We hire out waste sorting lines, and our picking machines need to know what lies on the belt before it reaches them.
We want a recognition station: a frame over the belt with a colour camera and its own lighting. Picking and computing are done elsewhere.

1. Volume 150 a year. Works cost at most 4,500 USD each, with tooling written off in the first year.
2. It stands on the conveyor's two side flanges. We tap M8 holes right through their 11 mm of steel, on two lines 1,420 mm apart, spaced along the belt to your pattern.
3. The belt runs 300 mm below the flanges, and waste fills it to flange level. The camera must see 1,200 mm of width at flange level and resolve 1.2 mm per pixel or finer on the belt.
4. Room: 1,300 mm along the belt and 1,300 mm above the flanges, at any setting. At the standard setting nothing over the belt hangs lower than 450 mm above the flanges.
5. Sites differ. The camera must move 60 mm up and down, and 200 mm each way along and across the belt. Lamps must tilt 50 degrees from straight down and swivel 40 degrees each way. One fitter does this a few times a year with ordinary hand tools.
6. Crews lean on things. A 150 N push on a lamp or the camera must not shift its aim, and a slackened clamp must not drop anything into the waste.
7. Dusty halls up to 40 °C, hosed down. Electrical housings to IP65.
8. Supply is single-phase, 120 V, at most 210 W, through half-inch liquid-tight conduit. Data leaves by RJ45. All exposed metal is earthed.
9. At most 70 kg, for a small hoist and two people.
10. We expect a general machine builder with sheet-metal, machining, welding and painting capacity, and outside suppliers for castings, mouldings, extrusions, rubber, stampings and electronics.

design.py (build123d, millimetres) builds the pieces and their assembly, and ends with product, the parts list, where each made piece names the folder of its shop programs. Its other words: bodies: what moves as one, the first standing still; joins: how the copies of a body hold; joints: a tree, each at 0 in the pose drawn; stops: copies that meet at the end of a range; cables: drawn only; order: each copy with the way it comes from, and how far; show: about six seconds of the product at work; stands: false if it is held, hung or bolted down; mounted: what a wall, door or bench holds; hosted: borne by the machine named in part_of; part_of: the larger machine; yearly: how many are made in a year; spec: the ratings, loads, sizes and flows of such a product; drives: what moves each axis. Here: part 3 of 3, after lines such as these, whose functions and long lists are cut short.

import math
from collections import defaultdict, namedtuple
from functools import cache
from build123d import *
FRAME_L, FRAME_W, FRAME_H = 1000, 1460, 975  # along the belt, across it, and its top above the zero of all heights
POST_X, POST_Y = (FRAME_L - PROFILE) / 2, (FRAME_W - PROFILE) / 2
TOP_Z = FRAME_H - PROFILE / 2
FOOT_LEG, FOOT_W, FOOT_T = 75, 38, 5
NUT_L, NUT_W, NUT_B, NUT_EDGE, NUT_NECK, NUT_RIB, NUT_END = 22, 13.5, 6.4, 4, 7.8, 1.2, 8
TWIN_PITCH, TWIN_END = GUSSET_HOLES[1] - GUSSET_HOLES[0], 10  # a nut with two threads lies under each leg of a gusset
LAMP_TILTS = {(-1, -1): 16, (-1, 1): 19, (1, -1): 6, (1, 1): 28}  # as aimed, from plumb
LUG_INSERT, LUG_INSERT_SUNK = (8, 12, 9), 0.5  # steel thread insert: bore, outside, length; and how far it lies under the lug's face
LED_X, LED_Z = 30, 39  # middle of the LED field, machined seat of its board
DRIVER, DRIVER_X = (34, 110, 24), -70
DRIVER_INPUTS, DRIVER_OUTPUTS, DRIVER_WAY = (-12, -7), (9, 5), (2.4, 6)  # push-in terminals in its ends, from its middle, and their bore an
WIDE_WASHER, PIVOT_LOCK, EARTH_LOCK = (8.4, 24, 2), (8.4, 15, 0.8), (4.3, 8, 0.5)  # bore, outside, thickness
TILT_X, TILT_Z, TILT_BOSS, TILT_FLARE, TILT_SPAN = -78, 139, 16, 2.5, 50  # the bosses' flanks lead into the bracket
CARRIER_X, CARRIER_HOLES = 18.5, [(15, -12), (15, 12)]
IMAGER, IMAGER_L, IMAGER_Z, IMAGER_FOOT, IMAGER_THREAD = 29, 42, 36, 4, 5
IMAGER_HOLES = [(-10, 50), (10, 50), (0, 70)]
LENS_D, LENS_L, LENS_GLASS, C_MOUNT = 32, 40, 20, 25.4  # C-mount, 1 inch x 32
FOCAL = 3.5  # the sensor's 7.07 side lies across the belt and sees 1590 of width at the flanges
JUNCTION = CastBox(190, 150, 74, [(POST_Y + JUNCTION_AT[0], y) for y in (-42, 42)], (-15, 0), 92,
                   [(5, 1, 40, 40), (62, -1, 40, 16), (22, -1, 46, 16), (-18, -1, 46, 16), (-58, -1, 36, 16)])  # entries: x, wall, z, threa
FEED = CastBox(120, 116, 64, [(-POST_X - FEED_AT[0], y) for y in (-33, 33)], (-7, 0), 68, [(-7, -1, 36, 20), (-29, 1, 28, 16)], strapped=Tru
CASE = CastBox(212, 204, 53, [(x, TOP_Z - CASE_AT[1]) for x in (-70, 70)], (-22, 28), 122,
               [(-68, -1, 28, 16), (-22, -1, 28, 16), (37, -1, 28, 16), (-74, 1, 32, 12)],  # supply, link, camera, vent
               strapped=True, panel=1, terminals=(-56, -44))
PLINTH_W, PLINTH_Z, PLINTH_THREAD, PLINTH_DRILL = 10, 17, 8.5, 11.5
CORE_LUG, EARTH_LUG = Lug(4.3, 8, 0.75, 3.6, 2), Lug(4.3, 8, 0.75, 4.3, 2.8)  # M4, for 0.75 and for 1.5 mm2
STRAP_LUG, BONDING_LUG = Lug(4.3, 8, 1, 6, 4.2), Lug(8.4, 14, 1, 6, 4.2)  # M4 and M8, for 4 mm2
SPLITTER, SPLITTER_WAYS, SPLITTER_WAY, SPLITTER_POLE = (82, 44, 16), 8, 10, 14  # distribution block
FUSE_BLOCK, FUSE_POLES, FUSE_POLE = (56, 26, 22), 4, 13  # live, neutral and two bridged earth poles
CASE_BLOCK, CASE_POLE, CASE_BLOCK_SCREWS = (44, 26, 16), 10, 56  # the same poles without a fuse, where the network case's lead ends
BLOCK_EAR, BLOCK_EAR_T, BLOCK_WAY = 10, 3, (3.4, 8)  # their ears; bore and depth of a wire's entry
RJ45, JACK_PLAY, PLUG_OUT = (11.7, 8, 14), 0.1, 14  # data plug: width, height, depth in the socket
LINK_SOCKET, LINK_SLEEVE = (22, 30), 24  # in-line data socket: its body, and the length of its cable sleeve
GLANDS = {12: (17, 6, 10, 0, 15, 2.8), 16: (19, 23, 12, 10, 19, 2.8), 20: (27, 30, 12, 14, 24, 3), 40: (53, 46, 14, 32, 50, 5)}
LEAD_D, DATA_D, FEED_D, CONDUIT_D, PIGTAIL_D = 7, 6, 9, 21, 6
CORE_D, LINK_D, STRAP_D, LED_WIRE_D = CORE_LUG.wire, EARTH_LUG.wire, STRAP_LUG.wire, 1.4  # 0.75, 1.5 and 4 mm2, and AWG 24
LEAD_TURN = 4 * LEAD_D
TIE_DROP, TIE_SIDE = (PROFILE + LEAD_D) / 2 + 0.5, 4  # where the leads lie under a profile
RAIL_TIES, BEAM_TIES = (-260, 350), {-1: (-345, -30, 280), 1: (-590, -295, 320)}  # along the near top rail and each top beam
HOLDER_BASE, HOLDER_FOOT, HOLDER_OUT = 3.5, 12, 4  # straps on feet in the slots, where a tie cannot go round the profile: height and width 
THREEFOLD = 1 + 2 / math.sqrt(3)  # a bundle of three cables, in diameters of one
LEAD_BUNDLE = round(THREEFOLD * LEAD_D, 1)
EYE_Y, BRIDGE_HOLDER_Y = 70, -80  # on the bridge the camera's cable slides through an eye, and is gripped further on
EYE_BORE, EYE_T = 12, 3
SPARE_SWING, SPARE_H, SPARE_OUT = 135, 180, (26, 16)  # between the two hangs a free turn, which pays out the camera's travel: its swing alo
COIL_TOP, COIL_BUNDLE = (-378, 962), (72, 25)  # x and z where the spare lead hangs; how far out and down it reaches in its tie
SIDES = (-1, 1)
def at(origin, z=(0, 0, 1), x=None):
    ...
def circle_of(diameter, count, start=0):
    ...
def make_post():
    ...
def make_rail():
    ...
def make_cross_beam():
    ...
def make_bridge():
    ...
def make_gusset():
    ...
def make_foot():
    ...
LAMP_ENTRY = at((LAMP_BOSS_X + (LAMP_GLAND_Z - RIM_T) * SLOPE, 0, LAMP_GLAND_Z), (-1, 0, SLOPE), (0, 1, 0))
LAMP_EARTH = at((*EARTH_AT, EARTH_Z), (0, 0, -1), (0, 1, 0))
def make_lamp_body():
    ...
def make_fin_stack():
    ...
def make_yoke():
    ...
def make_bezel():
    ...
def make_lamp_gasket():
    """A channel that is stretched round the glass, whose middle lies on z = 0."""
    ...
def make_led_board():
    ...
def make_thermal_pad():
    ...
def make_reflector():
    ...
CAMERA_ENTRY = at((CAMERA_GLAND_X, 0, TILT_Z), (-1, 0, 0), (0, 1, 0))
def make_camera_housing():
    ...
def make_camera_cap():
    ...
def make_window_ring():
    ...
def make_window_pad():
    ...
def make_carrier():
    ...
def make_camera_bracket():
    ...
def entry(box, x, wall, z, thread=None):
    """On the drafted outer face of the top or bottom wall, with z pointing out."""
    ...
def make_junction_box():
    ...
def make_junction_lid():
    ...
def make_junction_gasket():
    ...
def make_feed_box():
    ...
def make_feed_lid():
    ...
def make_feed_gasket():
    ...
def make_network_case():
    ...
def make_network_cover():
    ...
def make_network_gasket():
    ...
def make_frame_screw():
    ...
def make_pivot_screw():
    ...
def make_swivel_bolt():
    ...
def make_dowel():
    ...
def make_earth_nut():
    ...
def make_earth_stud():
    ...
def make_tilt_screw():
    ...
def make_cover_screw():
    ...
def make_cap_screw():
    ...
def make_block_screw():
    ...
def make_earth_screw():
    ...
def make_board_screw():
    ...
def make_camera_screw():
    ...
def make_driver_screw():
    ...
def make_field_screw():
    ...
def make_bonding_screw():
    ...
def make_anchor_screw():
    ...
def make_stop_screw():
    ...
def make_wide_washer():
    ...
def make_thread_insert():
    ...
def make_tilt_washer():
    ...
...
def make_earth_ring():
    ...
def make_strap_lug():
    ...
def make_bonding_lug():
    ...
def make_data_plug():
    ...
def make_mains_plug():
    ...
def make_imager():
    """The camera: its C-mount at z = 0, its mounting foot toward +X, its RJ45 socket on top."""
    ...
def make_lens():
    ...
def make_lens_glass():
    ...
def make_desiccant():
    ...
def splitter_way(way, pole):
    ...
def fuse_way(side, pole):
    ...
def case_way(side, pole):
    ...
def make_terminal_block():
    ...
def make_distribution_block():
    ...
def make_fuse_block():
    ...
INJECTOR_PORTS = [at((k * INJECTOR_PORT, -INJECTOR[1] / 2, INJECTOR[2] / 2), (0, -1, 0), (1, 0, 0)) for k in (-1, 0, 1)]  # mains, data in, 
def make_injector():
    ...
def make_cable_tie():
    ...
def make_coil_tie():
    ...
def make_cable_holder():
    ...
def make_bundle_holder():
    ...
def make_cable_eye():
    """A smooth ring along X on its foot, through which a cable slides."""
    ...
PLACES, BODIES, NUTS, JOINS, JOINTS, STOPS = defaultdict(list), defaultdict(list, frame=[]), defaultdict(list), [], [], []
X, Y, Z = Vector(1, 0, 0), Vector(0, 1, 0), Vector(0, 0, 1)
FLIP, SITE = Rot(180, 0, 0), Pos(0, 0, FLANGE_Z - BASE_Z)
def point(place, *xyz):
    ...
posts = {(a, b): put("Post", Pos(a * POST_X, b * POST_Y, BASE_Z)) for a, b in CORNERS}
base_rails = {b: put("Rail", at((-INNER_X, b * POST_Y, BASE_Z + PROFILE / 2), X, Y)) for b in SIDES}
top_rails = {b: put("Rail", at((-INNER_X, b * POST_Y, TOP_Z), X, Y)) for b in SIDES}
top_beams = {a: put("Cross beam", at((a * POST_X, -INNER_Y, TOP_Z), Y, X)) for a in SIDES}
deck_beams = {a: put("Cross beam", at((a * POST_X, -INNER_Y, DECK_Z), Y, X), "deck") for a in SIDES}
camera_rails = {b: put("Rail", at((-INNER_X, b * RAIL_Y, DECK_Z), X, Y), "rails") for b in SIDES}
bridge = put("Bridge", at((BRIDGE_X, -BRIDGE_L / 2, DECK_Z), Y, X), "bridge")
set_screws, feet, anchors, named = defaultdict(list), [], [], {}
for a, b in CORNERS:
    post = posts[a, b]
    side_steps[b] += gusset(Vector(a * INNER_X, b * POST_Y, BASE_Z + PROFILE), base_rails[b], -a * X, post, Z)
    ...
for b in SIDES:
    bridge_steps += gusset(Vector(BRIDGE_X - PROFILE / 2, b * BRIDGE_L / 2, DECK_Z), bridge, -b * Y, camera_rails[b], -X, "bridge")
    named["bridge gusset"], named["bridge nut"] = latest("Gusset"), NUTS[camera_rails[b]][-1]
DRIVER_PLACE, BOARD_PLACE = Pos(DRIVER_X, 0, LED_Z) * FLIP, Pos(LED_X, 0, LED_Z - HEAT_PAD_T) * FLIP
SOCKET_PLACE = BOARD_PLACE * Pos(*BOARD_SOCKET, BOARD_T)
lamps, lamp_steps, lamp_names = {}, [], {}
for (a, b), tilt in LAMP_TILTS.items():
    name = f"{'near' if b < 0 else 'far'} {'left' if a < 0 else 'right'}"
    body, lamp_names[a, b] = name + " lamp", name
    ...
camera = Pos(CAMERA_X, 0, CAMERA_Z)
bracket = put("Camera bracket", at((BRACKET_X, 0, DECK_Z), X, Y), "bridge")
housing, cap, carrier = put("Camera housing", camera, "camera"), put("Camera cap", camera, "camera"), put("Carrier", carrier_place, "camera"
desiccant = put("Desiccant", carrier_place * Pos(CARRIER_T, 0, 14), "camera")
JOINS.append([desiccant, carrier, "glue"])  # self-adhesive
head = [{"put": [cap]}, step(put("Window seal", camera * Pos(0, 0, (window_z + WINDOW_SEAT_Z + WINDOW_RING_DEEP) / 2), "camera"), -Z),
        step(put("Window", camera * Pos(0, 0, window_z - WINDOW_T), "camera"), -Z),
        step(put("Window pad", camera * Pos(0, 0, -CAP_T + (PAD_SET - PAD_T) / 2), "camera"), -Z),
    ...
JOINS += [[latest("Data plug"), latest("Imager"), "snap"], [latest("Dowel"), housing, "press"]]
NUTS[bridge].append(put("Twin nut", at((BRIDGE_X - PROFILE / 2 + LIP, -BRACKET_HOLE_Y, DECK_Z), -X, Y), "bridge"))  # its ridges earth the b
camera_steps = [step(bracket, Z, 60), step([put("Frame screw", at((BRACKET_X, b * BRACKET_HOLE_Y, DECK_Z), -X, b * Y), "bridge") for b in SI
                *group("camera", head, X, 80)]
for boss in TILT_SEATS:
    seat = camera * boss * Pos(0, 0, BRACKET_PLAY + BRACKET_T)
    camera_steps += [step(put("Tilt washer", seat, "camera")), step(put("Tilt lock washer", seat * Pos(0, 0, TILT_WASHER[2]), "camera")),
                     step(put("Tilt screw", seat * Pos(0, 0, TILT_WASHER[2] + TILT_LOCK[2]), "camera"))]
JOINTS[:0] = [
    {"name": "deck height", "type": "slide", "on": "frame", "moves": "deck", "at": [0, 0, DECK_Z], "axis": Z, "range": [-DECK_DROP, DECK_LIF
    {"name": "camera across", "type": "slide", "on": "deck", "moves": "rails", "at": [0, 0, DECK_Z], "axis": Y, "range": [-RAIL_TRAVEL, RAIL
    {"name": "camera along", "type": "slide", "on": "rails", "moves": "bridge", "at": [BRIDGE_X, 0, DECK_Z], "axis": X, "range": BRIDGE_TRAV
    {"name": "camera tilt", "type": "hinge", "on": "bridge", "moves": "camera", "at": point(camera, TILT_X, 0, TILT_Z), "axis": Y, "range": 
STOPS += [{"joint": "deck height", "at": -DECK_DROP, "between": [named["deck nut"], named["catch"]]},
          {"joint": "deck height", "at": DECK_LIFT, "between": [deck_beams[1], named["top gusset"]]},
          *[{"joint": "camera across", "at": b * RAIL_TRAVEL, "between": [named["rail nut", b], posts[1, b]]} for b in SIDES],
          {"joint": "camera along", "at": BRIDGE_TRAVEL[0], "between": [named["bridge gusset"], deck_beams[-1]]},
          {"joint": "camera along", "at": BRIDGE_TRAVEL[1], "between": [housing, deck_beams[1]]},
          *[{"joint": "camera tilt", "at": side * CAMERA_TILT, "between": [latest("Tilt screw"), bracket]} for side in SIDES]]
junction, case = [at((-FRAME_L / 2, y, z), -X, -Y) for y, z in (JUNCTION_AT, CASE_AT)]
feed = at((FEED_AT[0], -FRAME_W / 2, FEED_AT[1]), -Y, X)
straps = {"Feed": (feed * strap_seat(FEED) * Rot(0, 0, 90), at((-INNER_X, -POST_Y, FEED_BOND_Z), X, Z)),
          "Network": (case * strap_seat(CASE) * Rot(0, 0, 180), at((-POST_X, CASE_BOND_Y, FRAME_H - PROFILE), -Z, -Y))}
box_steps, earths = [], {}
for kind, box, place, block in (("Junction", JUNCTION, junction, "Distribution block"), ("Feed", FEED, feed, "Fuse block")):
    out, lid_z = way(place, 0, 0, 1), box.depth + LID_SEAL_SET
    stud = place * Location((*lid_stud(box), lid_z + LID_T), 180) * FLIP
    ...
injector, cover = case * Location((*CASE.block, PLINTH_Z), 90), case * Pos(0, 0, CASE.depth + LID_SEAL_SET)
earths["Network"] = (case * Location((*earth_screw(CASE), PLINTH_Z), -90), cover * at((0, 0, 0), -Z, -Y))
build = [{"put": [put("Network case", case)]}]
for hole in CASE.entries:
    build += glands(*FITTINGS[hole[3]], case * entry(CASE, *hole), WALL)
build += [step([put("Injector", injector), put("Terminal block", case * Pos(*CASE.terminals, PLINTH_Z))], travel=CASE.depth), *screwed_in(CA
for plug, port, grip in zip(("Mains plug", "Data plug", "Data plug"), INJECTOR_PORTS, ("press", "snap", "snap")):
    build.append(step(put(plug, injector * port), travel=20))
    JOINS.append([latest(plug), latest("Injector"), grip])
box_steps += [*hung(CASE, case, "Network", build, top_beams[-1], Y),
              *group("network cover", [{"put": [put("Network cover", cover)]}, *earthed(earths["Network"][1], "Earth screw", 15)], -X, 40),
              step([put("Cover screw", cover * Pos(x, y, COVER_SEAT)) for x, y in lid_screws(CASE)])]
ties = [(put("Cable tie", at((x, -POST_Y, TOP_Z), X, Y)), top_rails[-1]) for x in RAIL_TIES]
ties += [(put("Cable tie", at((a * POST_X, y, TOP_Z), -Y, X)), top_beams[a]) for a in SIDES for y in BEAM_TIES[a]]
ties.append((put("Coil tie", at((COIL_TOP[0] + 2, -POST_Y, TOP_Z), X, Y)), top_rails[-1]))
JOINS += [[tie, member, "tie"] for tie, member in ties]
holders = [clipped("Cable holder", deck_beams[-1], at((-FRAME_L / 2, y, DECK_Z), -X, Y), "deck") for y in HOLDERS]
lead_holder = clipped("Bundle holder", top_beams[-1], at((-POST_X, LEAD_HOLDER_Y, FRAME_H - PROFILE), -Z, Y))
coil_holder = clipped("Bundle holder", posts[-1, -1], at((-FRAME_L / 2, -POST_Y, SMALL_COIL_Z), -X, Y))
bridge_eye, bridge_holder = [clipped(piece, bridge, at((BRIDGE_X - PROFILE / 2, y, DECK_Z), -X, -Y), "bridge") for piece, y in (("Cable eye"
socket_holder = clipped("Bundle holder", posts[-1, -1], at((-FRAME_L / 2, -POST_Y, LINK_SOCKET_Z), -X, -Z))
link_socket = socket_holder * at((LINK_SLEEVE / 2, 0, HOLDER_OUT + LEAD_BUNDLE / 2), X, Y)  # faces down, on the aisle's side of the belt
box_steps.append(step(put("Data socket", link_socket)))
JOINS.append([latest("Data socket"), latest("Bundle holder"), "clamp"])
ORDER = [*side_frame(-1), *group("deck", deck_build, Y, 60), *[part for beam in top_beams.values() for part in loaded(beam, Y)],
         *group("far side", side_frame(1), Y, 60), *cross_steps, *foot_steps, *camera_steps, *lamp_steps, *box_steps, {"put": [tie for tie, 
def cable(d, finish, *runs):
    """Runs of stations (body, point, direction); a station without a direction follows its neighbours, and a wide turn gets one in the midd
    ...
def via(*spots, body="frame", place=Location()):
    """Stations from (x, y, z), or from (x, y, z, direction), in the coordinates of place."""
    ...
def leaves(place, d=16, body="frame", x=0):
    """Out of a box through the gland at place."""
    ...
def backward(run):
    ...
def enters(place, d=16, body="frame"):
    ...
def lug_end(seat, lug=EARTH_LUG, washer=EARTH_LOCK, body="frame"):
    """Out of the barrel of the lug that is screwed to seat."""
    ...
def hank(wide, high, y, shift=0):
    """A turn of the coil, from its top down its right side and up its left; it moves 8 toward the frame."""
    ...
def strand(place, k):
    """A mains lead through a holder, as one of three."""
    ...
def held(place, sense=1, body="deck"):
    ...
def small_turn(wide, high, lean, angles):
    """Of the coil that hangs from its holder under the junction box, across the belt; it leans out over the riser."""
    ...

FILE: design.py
def spare_turn():
    """Of the camera's cable, from its eye to its holder on the bridge; it hangs clear of the bracket, of itself and of the lens's view."""
    run = via((0, 0, HOLDER_OUT + EYE_BORE / 2, X), body="bridge", place=bridge_eye)
    for angle in range(30, 360, 30):
        share, sin, cos = angle / 360, math.sin(math.radians(angle)), math.cos(math.radians(angle))
        spot = ((EYE_Y - BRIDGE_HOLDER_Y) * share + SPARE_SWING * sin, SPARE_H / 2 * (cos - 1), SPARE_OUT[0] + (SPARE_OUT[1] - SPARE_OUT[0]) * share)
        run += via(spot, body="bridge", place=bridge_eye)
    return run + held(bridge_holder, body="bridge")


def to_lamp(a, b, side):
    """The slack loop from under the top beam into a lamp's gland."""
    gate, body = lamps[a, b] * LAMP_ENTRY, lamp_names[a, b] + " lamp"
    bend = point(gate, 0, 0, GLANDS[16][1] + 48) + side * Y * 42
    return [(body, bend, None), *enters(gate, body=body)]


def past_lamp(a, b):
    """The lead runs on under the top beam and turns back into the lamp, with slack for tilt and swivel."""
    back = to_lamp(a, b, 1)
    x, y, z = back[0][1]
    top = min(z + 2 * LEAD_TURN, TOP_Z - TIE_DROP - 1.5 * LEAD_D)
    return [*via((x + a * 6, y + 14, top, Y), (x + a * 3, y + 14 + LEAD_TURN, top - LEAD_TURN, -Z), (x, y + 14, top - 2 * LEAD_TURN, -Y)), *back[1:]]


def jog(first, last):
    """Two runs that lie side by side, joined by two equal arcs."""
    (body, start, heading), end = first[-1], last[0][1]
    chord = (end - start).normalized()
    return [*first, (body, (start + end) / 2, chord * 2 * chord.dot(heading) - heading), *last]


def under_rail(x, side):
    return (x, -POST_Y + side * TIE_SIDE, TOP_Z - TIE_DROP, X)


def under_beam(a, y, side):
    return (a * POST_X + side * TIE_SIDE, y, TOP_Z - TIE_DROP, Y)


def stripped(end, d, pole, up=1, body="frame"):
    """Where a core of diameter d leaves the sheath that ends at end, whose z points into the cable; the earth core lies toward up on Y."""
    x, y = circle_of((THREEFOLD - 1) * d, 3, 210)[pole]
    return via((x, up * y, 0, -Z), body=body, place=end)


def inner_end(gate, d=16, x=0):
    return gate * Pos(x, 0, -GLANDS[d][2] - 3)


def terminal(place, x, y, top):
    """Down into the entry of a terminal block that stands at place."""
    return via((x, y, top, -Z), (x, y, top + 1 - BLOCK_WAY[1], -Z), place=place)


def arch(start, end, rise, d):
    """A core that rises over a terminal block, to so much above it, and turns down into its entry."""
    (body, mouth, down), r = end[0], min(rise, 4 * d)
    run = mouth - start[-1][1]
    ahead = (run - down * run.dot(down)).normalized()
    knee = mouth - down * (rise - r)
    top = [(body, knee - down * r - ahead * r, ahead), *([(body, knee, down)] if rise > r else [])]
    return jog(start, top) + end


CORES = ("brown pvc", "blue pvc", "green pvc")  # live, neutral, earth
gates = [junction * entry(JUNCTION, *hole) for hole in JUNCTION.entries]
top_gate, feed_gate, near_gate, far_gate, network_gate = gates
conduit_gate, riser_gate = [feed * entry(FEED, *hole) for hole in FEED.entries]
supply_gate, link_gate, data_gate, _ = [case * entry(CASE, *hole) for hole in CASE.entries]
splitter, fuse_block, case_block = junction * Pos(*JUNCTION.block, PLINTH_Z), feed * Pos(*FEED.block, PLINTH_Z), case * Pos(*CASE.terminals, PLINTH_Z)
ports = [via((0, 0, PLUG_OUT, Z), place=injector * port) for port in INJECTOR_PORTS]
# inside the network case each lead leaves its plug in a loop, which gives the slack to draw it
pigtail_end = case * at((-8, -22, 40), X, -Y)
mains_loop = ports[0] + via((67, -11, 32, -Y), (47, -31, 32, -X), place=case) + via((0, 0, 0, -Z), place=pigtail_end)
link_loop = ports[1] + via((82, -7, 32, -Y), (47, -42, 32, -X), (2, -50, 30, -X - 0.3 * Y), place=case)
camera_loop = ports[2] + via((92, 2, 32, -Y), (92, -30, 31, -Y), (65, -58, 30, -X), place=case)
conduit_run = via((-475, -778, 110), (-468, -828, -20), (-462, -860, -140), (-467, -850, -310, -Z))  # down the conveyor's side to the plant's supply
left_ties = {side: via(*[under_beam(-1, y, side) for y in BEAM_TIES[-1]]) for side in SIDES}

CABLES = [
    cable(CONDUIT_D, "grey pvc", leaves(conduit_gate, 20)[1:], conduit_run),
    cable(FEED_D, "black rubber", leaves(conduit_gate, 20), conduit_run),  # the mains cable inside it
    cable(FEED_D, "grey pvc", leaves(riser_gate), via((-512, -752, 530), (-524, -742, 620), (-536, -726, 720)), enters(feed_gate)),
    # near right lamp
    cable(LEAD_D, "black rubber", leaves(top_gate, 40, x=4), via((-502, -678, 1042), (-435, -708, 1012), (COIL_TOP[0], -762, COIL_TOP[1] + 6)), hank(236, 352, -768, -8),
          via((-385, -757, 955), (-326, -746, 926), under_rail(RAIL_TIES[0], -1), (60, -716, 908), (*under_rail(RAIL_TIES[1], -1)[:3], X + 0.5 * Y), (392, -682, 904), (430, -655, 858), (468, -592, 828), (486, -540, 864)), to_lamp(1, -1, -1)),
    # far right lamp
    cable(LEAD_D, "black rubber", leaves(top_gate, 40, x=-4), via((-500, -668, 1047), (-430, -700, 1016), (COIL_TOP[0] + 6, -753, COIL_TOP[1] + 3)), hank(180, 240, -752, 16),
          via((COIL_TOP[0] + 10, -744, COIL_TOP[1] - 8)), hank(160, 212, -742, 16),
          via((-375, -738, 935), (-315, -722, 918), under_rail(RAIL_TIES[0], 1), (60, -706, 915), (*under_rail(RAIL_TIES[1], 1)[:3], X + 0.5 * Y), (412, -644, 928),
              (*under_beam(1, BEAM_TIES[1][0], -1)[:3], X + Y), (484, -550, 930, Y), under_beam(1, BEAM_TIES[1][1], -1), (456, 0, 915), under_beam(1, BEAM_TIES[1][2], -1)), past_lamp(1, 1)),
    # near left lamp
    cable(LEAD_D, "black rubber", leaves(near_gate), via((-556, -722, 735), (-552, -782, 660), (-496, -790, 607), (-445, -780, 675), (-447, -778, 835), (-420, -776, 930), (-372, -774, 950), (-330, -776, 895),
          (-325, -779, 800), (-345, -782, 715), (-395, -790, 642), (-465, -802, 625), (-506, -796, 680), (-507, -762, 742)), strand(coil_holder, 1),
          via((-508, -590, 762, Y), (-508, -543, 810, Z), (-503, -540, 862)), strand(lead_holder, 2), past_lamp(-1, -1)),
    # far left lamp
    cable(LEAD_D, "black rubber", leaves(far_gate), small_turn(150, 170, 66, range(90, 360, 45)), strand(coil_holder, 2), small_turn(116, 146, 30, range(45, 360, 45)), strand(coil_holder, 0),
          via((-509, -592, 771, Y), (-509, -552, 812, Z), (-504, -549, 872)), strand(lead_holder, 1), left_ties[1], past_lamp(-1, 1)),
    # network case's mains
    cable(LEAD_D, "black rubber", leaves(network_gate), via((-533, -574, 762, Y), (-526, -546, 792, Z), (-514, -548, 876)), strand(lead_holder, 0), left_ties[-1],
          via((-486, 350, 928), (-494, 420, 912), (-508, 460, 868), (-510, 468, 790), (-510, 510, 738), (-516, 615, 724, Y)), enters(supply_gate)),
    cable(PIGTAIL_D, "black pvc", mains_loop),
    # link to the plant's computer
    cable(DATA_D, "light grey pvc", link_loop, leaves(link_gate), via((-540, 610, 660), (-542, 596, 575), (-534, 530, 590), (-524, 430, 680)), held(holders[2], -1),
          via((-522, 250, 702), (-528, 160, 654), (-524, 60, 607), (-520, -60, 590), (-516, -220, 636), (-510, -360, 706), body="deck"), held(holders[0], -1),
          via((-510, -505, 686), (-510, -534, 590), (-510, -588, 538, -Y), (-510, -640, 576), (-510, -682, 604, -Y)),  # slack for the deck's whole lift
          via((0, 0, -LINK_SLEEVE - 4, Z), (0, 0, -1, Z), place=link_socket)),
    # camera
    cable(DATA_D, "light grey pvc", camera_loop, leaves(data_gate), via((-528, 541, 660), (-528, 505, 568), (-526, 420, 566), (-510, 260, 688)), held(holders[1], -1),
          via((-506, 126, 742, Z - 0.3 * Y), (-478, 116, 764, X), (-380, 110, 754), (-270, 102, 742), body="deck"), via((-145, 95, 724, X), body="bridge"), spare_turn(),
          via((-126, -120, 760, Z), (-136, -80, 800, Y), body="bridge"), via((-134, -30, 806), body="camera"), enters(camera * CAMERA_ENTRY, body="camera"),
          via((-50, 0, TILT_Z, X), (-18, -12, 176, Z), (12, -16, 208, X), (42, 4, 178, -Z), (18, 6, 136), (0, 0, IMAGER_Z + IMAGER_L + PLUG_OUT, -Z), body="camera", place=camera))]  # lets the cap down far enough to unplug

# the cores in the boxes; each earth core arches highest, so that it is the last to go taut
lead_ends = [(inner_end(gate, d, x), up) for gate, d, x, up in ((feed_gate, 16, 0, 1), (near_gate, 16, 0, 1), (top_gate, 40, 4, -1), (top_gate, 40, -4, -1), (far_gate, 16, 0, 1), (network_gate, 16, 0, 1))]
for pole, colour in enumerate(CORES):
    for number, (end, up) in enumerate(lead_ends, 1):  # the riser, four lamps and the network case
        d = LINK_D if number == 1 else CORE_D
        CABLES.append(cable(d, colour, arch(stripped(end, d, pole, up), terminal(splitter, *splitter_way(number, pole), SPLITTER[2]), (12, 22, 38)[pole], d)))
    for side, end in zip(SIDES, (inner_end(conduit_gate, 20), inner_end(riser_gate))):
        CABLES.append(cable(LINK_D, colour, arch(stripped(end, LINK_D, pole, -side), terminal(fuse_block, *fuse_way(side, pole), FUSE_BLOCK[2]), (12, 12, 24)[pole], LINK_D)))
    for side, end in zip(SIDES, (inner_end(supply_gate), pigtail_end)):
        CABLES.append(cable(CORE_D, colour, arch(stripped(end, CORE_D, pole, -side), terminal(case_block, *case_way(side, pole), CASE_BLOCK[2]), (8, 8, 20)[pole], CORE_D)))

# the earth links of each box and of its lid; the second is long enough to lay the lid aside
links = {"Junction": (via((45, 32, 35, Z), (32, 23, 49), place=junction) + terminal(splitter, *splitter_way(0, 2), SPLITTER[2]),
                      via((-20, -58, 73), (-80, -20, 68, Y), (-80, 28, 62, Y), (-65, 43, 58, X), (-50, 28, 50, -Y - 0.3 * Z), place=junction) + terminal(splitter, *splitter_way(SPLITTER_WAYS - 1, 2), SPLITTER[2])),
         "Feed": (via((41, 32, 35, Z), (27, 20, 54), place=feed) + terminal(fuse_block, *fuse_way(1, 3), FUSE_BLOCK[2]),
                  via((4, -40, 63, -Y), (15, -50, 62, X), (46, -24, 56, Y), (28, -9, 53, -X), place=feed) + terminal(fuse_block, *fuse_way(-1, 3), FUSE_BLOCK[2])),
         "Network": (via((36, -14, 20), (6, -34, 24), (-28, -35, 45, -X), place=case) + terminal(case_block, *case_way(1, 3), CASE_BLOCK[2]),
                     via((20, -36, 50), (66, -48, 48), (70, -80, 46), (20, -80, 44, -X), (-29, -58, 46), place=case) + terminal(case_block, *case_way(-1, 3), CASE_BLOCK[2]))}
CABLES += [cable(LINK_D, CORES[2], lug_end(seat), run) for kind, runs in links.items() for seat, run in zip(earths[kind], runs)]
CABLES += [cable(STRAP_D, CORES[2], jog(lug_end(on_box, STRAP_LUG), backward(lug_end(on_frame, BONDING_LUG, PIVOT_LOCK)))) for on_box, on_frame in straps.values()]
for key, lamp in lamps.items():
    inside = dict(body=lamp_names[key] + " lamp", place=lamp)
    live, neutral, plus, minus = [via((0, 0, 0, -Z), (0, 0, 1 - DRIVER_WAY[1], -Z), body=inside["body"], place=lamp * DRIVER_PLACE * way_in) for way_in in DRIVER_WAYS]
    starts = [stripped(inner_end(lamp * LAMP_ENTRY) * Rot(0, 0, 90), CORE_D, pole, body=inside["body"]) for pole in range(3)]
    end, level = DRIVER[1] / 2, LED_Z - DRIVER[2] / 2
    for start, finish, colour, x, z, r in ((starts[0], live, CORES[0], -97, 30, 7.5), (starts[1], neutral, CORES[1], -101, 26, 12)):
        CABLES.append(cable(CORE_D, colour, start, via((x, 14, z, Y), (x, end, level, Y), (x + r, end + r, level, X), **inside), finish))
    # the earth core lies in a loop, with more than twice the slack of live and neutral
    CABLES.append(cable(CORE_D, CORES[2], starts[2], via((-103, -11, 27, -Y), (-105, -44, 24, -Y), (-102, -52, 17, 0.4 * X - Z), (-99, -44, 10, Y), (-96, -20, 10, Y), (-95, -9, 21, Z), (-97, -20, 31, -Y), **inside),
                        backward(lug_end(lamp * LAMP_EARTH, CORE_LUG, body=inside["body"]))))
    for start, way_in, colour, x, r in ((plus, PH_WAYS[0], "red pvc", -49, 6), (minus, PH_WAYS[1], "black pvc", -45, 10)):
        finish = via((0, 0, 0, -Z), (0, 0, -2, -Z), body=inside["body"], place=lamp * SOCKET_PLACE * PH_PORT * way_in)
        mouth = (SOCKET_PLACE * PH_PORT * way_in).position
        CABLES.append(cable(LED_WIRE_D, colour, backward(start), via((x - r, -end - r, level, X), (x, -end, level, Y), (x, mouth.Y + x - mouth.X, mouth.Z, Y), **inside), finish))

if __name__ == "__main__":
    def copies(piece, shape):
        return [SITE * place * shape for place in PLACES[piece]]

    assembly = Compound(children=[
        *copies("Post", make_post()),  # Post
        *copies("Rail", make_rail()),  # Rail
        *copies("Cross beam", make_cross_beam()),  # Cross beam
        *copies("Bridge", make_bridge()),  # Bridge
        *copies("Gusset", make_gusset()),  # Gusset
        *copies("Foot", make_foot()),  # Foot
        *copies("Lamp body", make_lamp_body()),  # Lamp body
        *copies("Fin stack", make_fin_stack()),  # Fin stack
        *copies("Yoke", make_yoke()),  # Yoke
        *copies("Bezel", make_bezel()),  # Bezel
        *copies("Lamp gasket", make_lamp_gasket()),  # Lamp gasket
        *copies("LED board", make_led_board()),  # LED board
        *copies("Thermal pad", make_thermal_pad()),  # Thermal pad
        *copies("Reflector", make_reflector()),  # Reflector
        *copies("Camera housing", make_camera_housing()),  # Camera housing
        *copies("Camera cap", make_camera_cap()),  # Camera cap
        *copies("Window ring", make_window_ring()),  # Window ring
        *copies("Window pad", make_window_pad()),  # Window pad
        *copies("Carrier", make_carrier()),  # Carrier
        *copies("Camera bracket", make_camera_bracket()),  # Camera bracket
        *copies("Junction box", make_junction_box()),  # Junction box
        *copies("Junction lid", make_junction_lid()),  # Junction lid
        *copies("Junction gasket", make_junction_gasket()),  # Junction gasket
        *copies("Feed box", make_feed_box()),  # Feed box
        *copies("Feed lid", make_feed_lid()),  # Feed lid
        *copies("Feed gasket", make_feed_gasket()),  # Feed gasket
        *copies("Network case", make_network_case()),  # Network case
        *copies("Network cover", make_network_cover()),  # Network cover
        *copies("Network gasket", make_network_gasket()),  # Network gasket
        *copies("Glass", make_glass()),  # Glass
        *copies("LED driver", make_led_driver()),  # LED driver
        *copies("Earth ring", make_earth_ring()),  # Earth ring
        *copies("Window", make_window()),  # Window
        *copies("Window seal", make_window_seal()),  # Window seal
        *copies("Cap seal", make_cap_seal()),  # Cap seal
        *copies("Imager", make_imager()),  # Imager
        *copies("Lens", make_lens()),  # Lens
        *copies("Lens glass", make_lens_glass()),  # Lens glass
        *copies("Desiccant", make_desiccant()),  # Desiccant
        *copies("Distribution block", make_distribution_block()),  # Distribution block
        *copies("Fuse block", make_fuse_block()),  # Fuse block
        *copies("Injector", make_injector()),  # Injector
        *copies("Data socket", make_data_socket()),  # Data socket
        *copies("Gland", make_gland()),  # Gland
        *copies("Gland nut", make_gland_nut()),  # Gland nut
        *copies("Large gland", make_large_gland()),  # Large gland
        *copies("Large gland nut", make_large_gland_nut()),  # Large gland nut
        *copies("Conduit fitting", make_conduit_fitting()),  # Conduit fitting
        *copies("Conduit nut", make_conduit_nut()),  # Conduit nut
        *copies("Cable tie", make_cable_tie()),  # Cable tie
        *copies("Cable holder", make_cable_holder()),  # Cable holder
        *copies("Slot nut", make_slot_nut()),  # Slot nut
        *copies("Twin nut", make_twin_nut()),  # Twin nut
        *copies("Frame screw", make_frame_screw()),  # Frame screw
        *copies("Stop screw", make_stop_screw()),  # Stop screw
        *copies("Anchor screw", make_anchor_screw()),  # Anchor screw
        *copies("Wide washer", make_wide_washer()),  # Wide washer
        *copies("Pivot screw", make_pivot_screw()),  # Pivot screw
        *copies("Pivot lock washer", make_pivot_lock_washer()),  # Pivot lock washer
        *copies("Tilt lock washer", make_tilt_lock_washer()),  # Tilt lock washer
        *copies("Tilt screw", make_tilt_screw()),  # Tilt screw
        *copies("Tilt washer", make_tilt_washer()),  # Tilt washer
        *copies("Cover screw", make_cover_screw()),  # Cover screw
        *copies("Cap screw", make_cap_screw()),  # Cap screw
        *copies("Block screw", make_block_screw()),  # Block screw
        *copies("Earth screw", make_earth_screw()),  # Earth screw
        *copies("Board screw", make_board_screw()),  # Board screw
        *copies("Spacer", make_spacer()),  # Spacer
        *copies("Camera screw", make_camera_screw()),  # Camera screw
        *copies("Data plug", make_data_plug()),  # Data plug
        *copies("Mains plug", make_mains_plug()),  # Mains plug
        *copies("Coil tie", make_coil_tie()),  # Coil tie
        *copies("Swivel bolt", make_swivel_bolt()),  # Swivel bolt
        *copies("Bonding screw", make_bonding_screw()),  # Bonding screw
        *copies("Bonded seal", make_bonded_seal()),  # Bonded seal
        *copies("Bonded seal lip", make_bonded_seal_lip()),  # Bonded seal lip
        *copies("Earth stud", make_earth_stud()),  # Earth stud
        *copies("Earth nut", make_earth_nut()),  # Earth nut
        *copies("Earth lock washer", make_earth_lock_washer()),  # Earth lock washer
        *copies("Driver screw", make_driver_screw()),  # Driver screw
        *copies("Field screw", make_field_screw()),  # Field screw
        *copies("Thread insert", make_thread_insert()),  # Thread insert
        *copies("Dowel", make_dowel()),  # Dowel
        *copies("Bonding washer", make_bonding_washer()),  # Bonding washer
        *copies("Bonding lug", make_bonding_lug()),  # Bonding lug
        *copies("Vent plug", make_vent_plug()),  # Vent plug
        *copies("Vent nut", make_vent_nut()),  # Vent nut
        *copies("Core lug", make_core_lug()),  # Core lug
        *copies("Strap lug", make_strap_lug()),  # Strap lug
        *copies("Terminal block", make_terminal_block()),  # Terminal block
        *copies("Board socket", make_board_socket()),  # Board socket
        *copies("Board plug", make_board_plug()),  # Board plug
        *copies("Bundle holder", make_bundle_holder()),  # Bundle holder
        *copies("Cable eye", make_cable_eye()),  # Cable eye
    ])


def made(name, material, finish, **more):
    return {name: {"folder": name.lower().replace(" ", "_"), "material": material, "finish": finish, **more}}


def bought(name, what, material, finish, grams, **more):
    return {name: {"bought": what, "material": material, "finish": finish, "grams": grams, **more}}


def thread(male, d, pitch, start, end):
    return {"male": male, "d": d, "pitch": pitch, "from": start, "to": end}


def gland_thread(d):
    return [thread(True, d, 1.5, [0, 0, 0], [0, 0, -GLANDS[d][2]])]


def nut_thread(d):
    return [thread(False, d, 1.5, [0, 0, 0], [0, 0, -GLANDS[d][5]])]


def aim(degrees):
    return {lamp_names[key] + " tilt": degrees - tilt for key, tilt in LAMP_TILTS.items()}


def swing(degrees):
    return {lamp_names[a, b] + " swivel": a * b * degrees for a, b in LAMP_TILTS}


LAMP_BLACK, BOX_GREY, CASE_GREY = "#1c1e1f paint", "#767b7a paint", "#33373b paint"
SEAL = "bonded seal M8, 8.7 x 14 x 1, nitrile, 400 bar"
FLANGE_BOLT = "hex flange bolt M8 x 16, serrated, class 8.8, zinc plated, DIN 6921"
HOLDER = "cable holder clip for profile slot 8, with releasable ratchet strap, drawn tight on "
LENS = f"C-mount lens {FOCAL} mm f/2.4, low distortion, for 1/1.8 inch sensors, locking focus and iris"
product = {
    "name": "Over-belt waste recognition station",
    "yearly": 150,
    "pieces": {
        **made("Post", "aluminium 6063-T6", "aluminium"),
        **made("Rail", "aluminium 6063-T6", "aluminium"),
        **made("Cross beam", "aluminium 6063-T6", "aluminium"),
        **made("Bridge", "aluminium 6063-T6", "aluminium"),
        **made("Gusset", "aluminium 6063-T6", "aluminium"),
        **made("Foot", "aluminium 6063-T6", "aluminium"),
        **made("Lamp body", "aluminium A356", LAMP_BLACK),
        **made("Fin stack", "aluminium 1050-H14", "#3c4140 anodised aluminium"),
        **made("Yoke", "structural steel S355", "zinc steel"),
        **made("Bezel", "aluminium 5052-H32", LAMP_BLACK),
        **made("Lamp gasket", "silicone", "white silicone"),
        **made("LED board", "FR4", "white"),
        **made("Thermal pad", "silicone", "grey silicone"),
        **made("Reflector", "aluminium 1050-H14", "polished aluminium"),
        **made("Camera housing", "aluminium A356", "white paint"),
        **made("Camera cap", "aluminium 6061-T6", "aluminium"),
        **made("Window ring", "aluminium 5052-H32", "aluminium"),
        **made("Window pad", "rubber EPDM", "black rubber"),
        **made("Carrier", "aluminium 5052-H32", "aluminium"),
        **made("Camera bracket", "structural steel S355", "zinc steel"),
        **made("Junction box", "aluminium A356", BOX_GREY),
        **made("Junction lid", "aluminium 5052-H32", BOX_GREY),
        **made("Junction gasket", "foam", "black"),
        **made("Feed box", "aluminium A356", BOX_GREY),
        **made("Feed lid", "aluminium 5052-H32", BOX_GREY),
        **made("Feed gasket", "foam", "black"),
        **made("Network case", "aluminium A356", CASE_GREY),
        **made("Network cover", "aluminium A356", CASE_GREY),
        **made("Network gasket", "foam", "black"),
        **bought("Glass", "toughened glass pane 240 x 176 x 4", "glass", "clear", 420),
        **bought("LED driver", "constant-current LED driver, 100-240 V in, 1.4 A 30-38 V 50 W out, potted, with fuse, ears and push-in terminals for 0.2 to 1.5 mm2", "aluminium", "aluminium", 190),
        **bought("Earth ring", "earth lug for an M4 screw, crimped, 1.5 to 2.5 mm2", "copper, tinned", "tin", 0.6),
        **bought("Window", "coated glass window 50 x 3", "glass", "clear", 15),
        "Window seal": {"bought": "ORING 42x2"},
        "Cap seal": {"bought": "ORING 105x2.5"},
        **bought("Imager", "GigE colour camera, 3 MP global shutter, 1/1.8 inch sensor, C-mount, PoE 48 V 4 W", "aluminium", "black paint", 90,
                 threads=[thread(False, C_MOUNT, 0.794, [0, 0, 0], [0, 0, 6]), *[thread(False, 3, 0.5, [CARRIER_X, y, z - IMAGER_Z], [CARRIER_X - IMAGER_THREAD, y, z - IMAGER_Z]) for y, z in IMAGER_HOLES]]),
        **bought("Lens", LENS, "aluminium", "black paint", 45, threads=[thread(True, C_MOUNT, 0.794, [0, 0, 0], [0, 0, 4])]),
        **bought("Lens glass", LENS, "glass", "clear", 25),
        **bought("Desiccant", "silica gel pack 5 g, self-adhesive", "card", "white", 6),
        **bought("Distribution block", "push-in distribution terminal block, 3 poles x 8 ways, 2.5 mm2, 450 V, 24 A", "pa6", "light grey plastic", 68),
        **bought("Fuse block", "push-in terminal block, live, neutral and two bridged earth poles, with fuse 5 x 20 T4A in the live pole, 250 V", "pa6", "light grey plastic", 38),
        **bought("Injector", "gigabit PoE injector, 100-240 V in, 48 V 15 W out, class I, with earthed C6 inlet", "PC-ABS V0", "black plastic", 160),
        **bought("Data socket", "in-line RJ45 socket, IP67 when mated, with sealed sleeve for a 6 mm cable", "pa6", "light grey plastic", 16),
        **bought("Gland", "cable gland M16 x 1.5, long thread, cable 4.5 to 10 mm, nylon, IP68", "pa6", "black plastic", 7, threads=gland_thread(16)),
        **bought("Gland nut", "gland counter nut M16 x 1.5, brass", "brass", "nickel", 3, threads=nut_thread(16)),
        **bought("Large gland", "cable gland M40 x 1.5, insert for 2 cables of 7 mm, nylon, IP68", "pa6", "black plastic", 85, threads=gland_thread(40)),
        **bought("Large gland nut", "gland counter nut M40 x 1.5, brass", "brass", "nickel", 24, threads=nut_thread(40)),
        **bought("Conduit fitting", "liquid-tight conduit gland M20 x 1.5, for 1/2 inch flexible conduit", "pa6", "grey plastic", 17, threads=gland_thread(20)),
        **bought("Conduit nut", "gland counter nut M20 x 1.5, brass", "brass", "nickel", 5, threads=nut_thread(20)),
        **bought("Cable tie", "black UV-proof cable tie, 4.8 wide, 250 long", "pa66", "black plastic", 1.7),
        **bought("Cable holder", HOLDER + f"one cable of {DATA_D} mm", "pa6", "light grey plastic", 2),
        **bought("Slot nut", "T-slot nut for profile, slot 8, M8, drop-in with ball, steel", "mild steel", "zinc steel", 12.6, threads=[thread(False, 8, 1.25, [0, 0, NUT_RIB], [0, 0, -NUT_B])]),
        **bought("Twin nut", "double T-slot bonding nut, slot 8, 2 x M8 at 40, with ball and two sharp, case-hardened ridges that pierce anodising, steel", "mild steel", "zinc steel", 36,
                 threads=[thread(False, 8, 1.25, [x, 0, NUT_RIB], [x, 0, -NUT_B]) for x in (0, TWIN_PITCH)]),
        "Frame screw": {"bought": "ISO7380 M8x16", "finish": "zinc steel"},
        "Stop screw": {"bought": "ISO4026 M8x10", "finish": "zinc steel"},
        "Anchor screw": {"bought": "ISO7380 M8x16", "finish": "zinc steel", "hosted": True},
        **bought("Wide washer", "large or penny washer ISO7093 M8, 24 x 2, zinc steel", "mild steel", "zinc steel", 6.2),
        "Pivot screw": {"bought": "ISO7380 M8x20", "finish": "zinc steel"},
        **bought("Pivot lock washer", "toothed lock washer M8, DIN 6797 A, 8.4 x 15 x 0.8", "spring steel", "zinc steel", 0.6),
        **bought("Tilt lock washer", "spring lock washer M6, DIN 127 B, 6.1 x 11.8 x 1.6", "spring steel", "zinc steel", 0.8),
        "Tilt screw": {"bought": "ISO7380 M6x16", "finish": "zinc steel"},
        "Tilt washer": {"bought": "ISO7089 M6"},
        "Cover screw": {"bought": "ISO7380 M4x12", "finish": "zinc steel"},
        "Cap screw": {"bought": "ISO7380 M4x18", "finish": "zinc steel"},
        "Block screw": {"bought": "ISO7045 M4x10"},
        "Earth screw": {"bought": "ISO7045 M4x8"},
        "Board screw": {"bought": "ISO7045 M3x10"},
        **bought("Spacer", "aluminium round spacer M3 x 3, plain, outside 6", "aluminium", "aluminium", 0.16),
        "Camera screw": {"bought": "ISO7045 M3x6"},
        **bought("Data plug", "RJ45 plug 8P8C with latch and boot", "PC", "grey plastic", 3),
        **bought("Mains plug", "IEC 60320 C5 appliance plug, three-pole with earth, 250 V 2.5 A", "PVC", "black plastic", 9),
        **bought("Coil tie", "black UV-proof cable tie, 4.8 wide, 300 long", "pa66", "black plastic", 2),
        **bought("Swivel bolt", FLANGE_BOLT, "steel, class 8.8", "zinc steel", 15.9, threads=[thread(True, 8, 1.25, [0, 0, -2.5], [0, 0, -16])]),
        "Bonding screw": {"bought": "ISO7380 M8x12", "finish": "zinc steel"},
        **bought("Bonded seal", SEAL, "zinc steel", "zinc steel", 0.51),
        **bought("Bonded seal lip", SEAL, "rubber", "black", 0.04),
        "Earth stud": {"bought": "STUD M4x10", "finish": "zinc steel"},  # self-clinching, flush head
        "Earth nut": {"bought": "ISO4032 M4"},
        **bought("Earth lock washer", "toothed lock washer M4, DIN 6797 A, 4.3 x 8 x 0.5", "spring steel", "zinc steel", 0.1),
        "Driver screw": {"bought": "ISO7045 M3x6"},
        "Field screw": {"bought": "ISO7045 M3x8"},
        **bought("Thread insert", "self-locking thread insert M8, outside M12 x 1.5, 9 long, steel, zinc plated", "mild steel", "zinc steel", 4.2,
                 threads=[thread(False, 8, 1.25, [0, 0, LUG_INSERT[2]], [0, 0, 0]), thread(True, 12, 1.5, [0, 0, LUG_INSERT[2]], [0, 0, 0])]),
        "Dowel": {"bought": "ISO2338 4x16"},
        **bought("Bonding washer", "toothed lock washer M8, DIN 6797 A, 8.4 x 15 x 0.8", "spring steel", "zinc steel", 0.6),
        **bought("Bonding lug", "earth lug for an M8 screw, crimped, 4 to 6 mm2", "copper, tinned", "tin", 2.4),
        **bought("Vent plug", "pressure-equalising vent plug M12 x 1.5, with membrane, nylon, IP68", "pa6", "black plastic", 3, threads=gland_thread(12)),
        **bought("Vent nut", "gland counter nut M12 x 1.5, brass", "brass", "nickel", 2, threads=nut_thread(12)),
        **bought("Core lug", "earth lug for an M4 screw, crimped, 0.5 to 1.0 mm2", "copper, tinned", "tin", 0.5),
        **bought("Strap lug", "earth lug for an M4 screw, crimped, 4 to 6 mm2", "copper, tinned", "tin", 1.5),
        **bought("Terminal block", "push-in terminal block, live, neutral and two bridged earth poles, 0.5 to 2.5 mm2, 250 V", "pa6", "light grey plastic", 22),
        **bought("Board socket", "JST S2B-PH-SM4-TB, two-pole PH header for surface mounting, 2 A", "pa66", "white plastic", 0.2),
        **bought("Board plug", "JST PHR-2 plug, 2 A, on a made-up lead of two AWG 24 wires with ferrules", "pa66", "white plastic", 0.2),
        **bought("Bundle holder", HOLDER + f"a bundle of {LEAD_BUNDLE:.0f} mm", "pa6", "black plastic", 2.2),
        **bought("Cable eye", f"cable guide clip for profile slot 8, with a smooth eye of {EYE_BORE} mm bore in which the cable slides", "pa6", "light grey plastic", 2),
    },
    "drives": [],  # every axis is set by hand and clamped
    "bodies": BODIES,
    "joins": JOINS,
    "joints": [{**joint, "at": SITE.position + Vector(joint["at"])} for joint in JOINTS],
    "stops": STOPS,
    # Mains, 120 V 2 A, from the plant's breaker and isolator: conduit, 3 x 1.5 mm2 > fuse block (T4A, live) > riser, 3 x 1.5 mm2 > distribution block >
    # four lamp leads and the network case's lead, each black rubber, 3 x 0.75 mm2, tied along the top frame. In that case: terminal block > pigtail > C5 plug > injector.
    # Earth: each lead's earth core is the last to go taut. It ends on its lamp's own screw, or in the earth pole of a box, from which 1.5 mm2 links
    # lead to that box's screw and to its lid or cover. Two 4 mm2 straps earth the frame at both ends: feed box to its post, network case to the left top beam;
    # the twin nuts' ridges and the bare gussets bond the profiles between. A twin nut, the plated bracket and the tilt screws earth the camera,
    # the pivot screws the plated yokes, and toothed washers the camera's cap and the bezels.
    # 32 V 1.4 A in each lamp: its driver > red and black AWG 24 wires > PHR-2 plug > keyed socket on the LED board.
    # 48 V 0.1 A and data: injector > pale Ethernet cable > camera. Data only: injector > slack pale Ethernet cable along the deck beam > data socket
    # on the near left post, where the link to the plant's computer is plugged in.
    # There is no motor, brake, encoder, fan or stop button; the conveyor keeps its own stop circuit.
    "cables": CABLES,
    "order": ORDER,
    "show": [{"light": True, "seconds": 0.4},
             {"move": aim(50), "seconds": 0.8},
             {"move": {**aim(25), **swing(25)}, "seconds": 0.8},
             {"move": {"deck height": 70, "camera across": 200, **swing(0)}, "seconds": 1},
             {"move": {"deck height": -60, "camera across": -200, "camera along": 150}, "seconds": 1.3},
             {"move": {"deck height": 0, "camera across": 0, "camera along": -120, "camera tilt": -4}, "seconds": 1},
             {"move": {"camera along": 0, "camera tilt": 0, **dict.fromkeys(aim(0), 0)}, "seconds": 1}],
    "stands": False,
    "mounted": feet + anchors,
    "part_of": "waste conveyor",
    "spec": {"size": [FRAME_L + 2 * FOOT_LEG, None, None], "volts": 120, "watts": 210,
             "grams": 58000,
             "loads": [{"on": "Bezel-1", "newtons": 150, "way": [0, 0, -1]}, {"on": housing, "newtons": 150, "way": [1, 0, 0]}]},  # a hand's full force
}
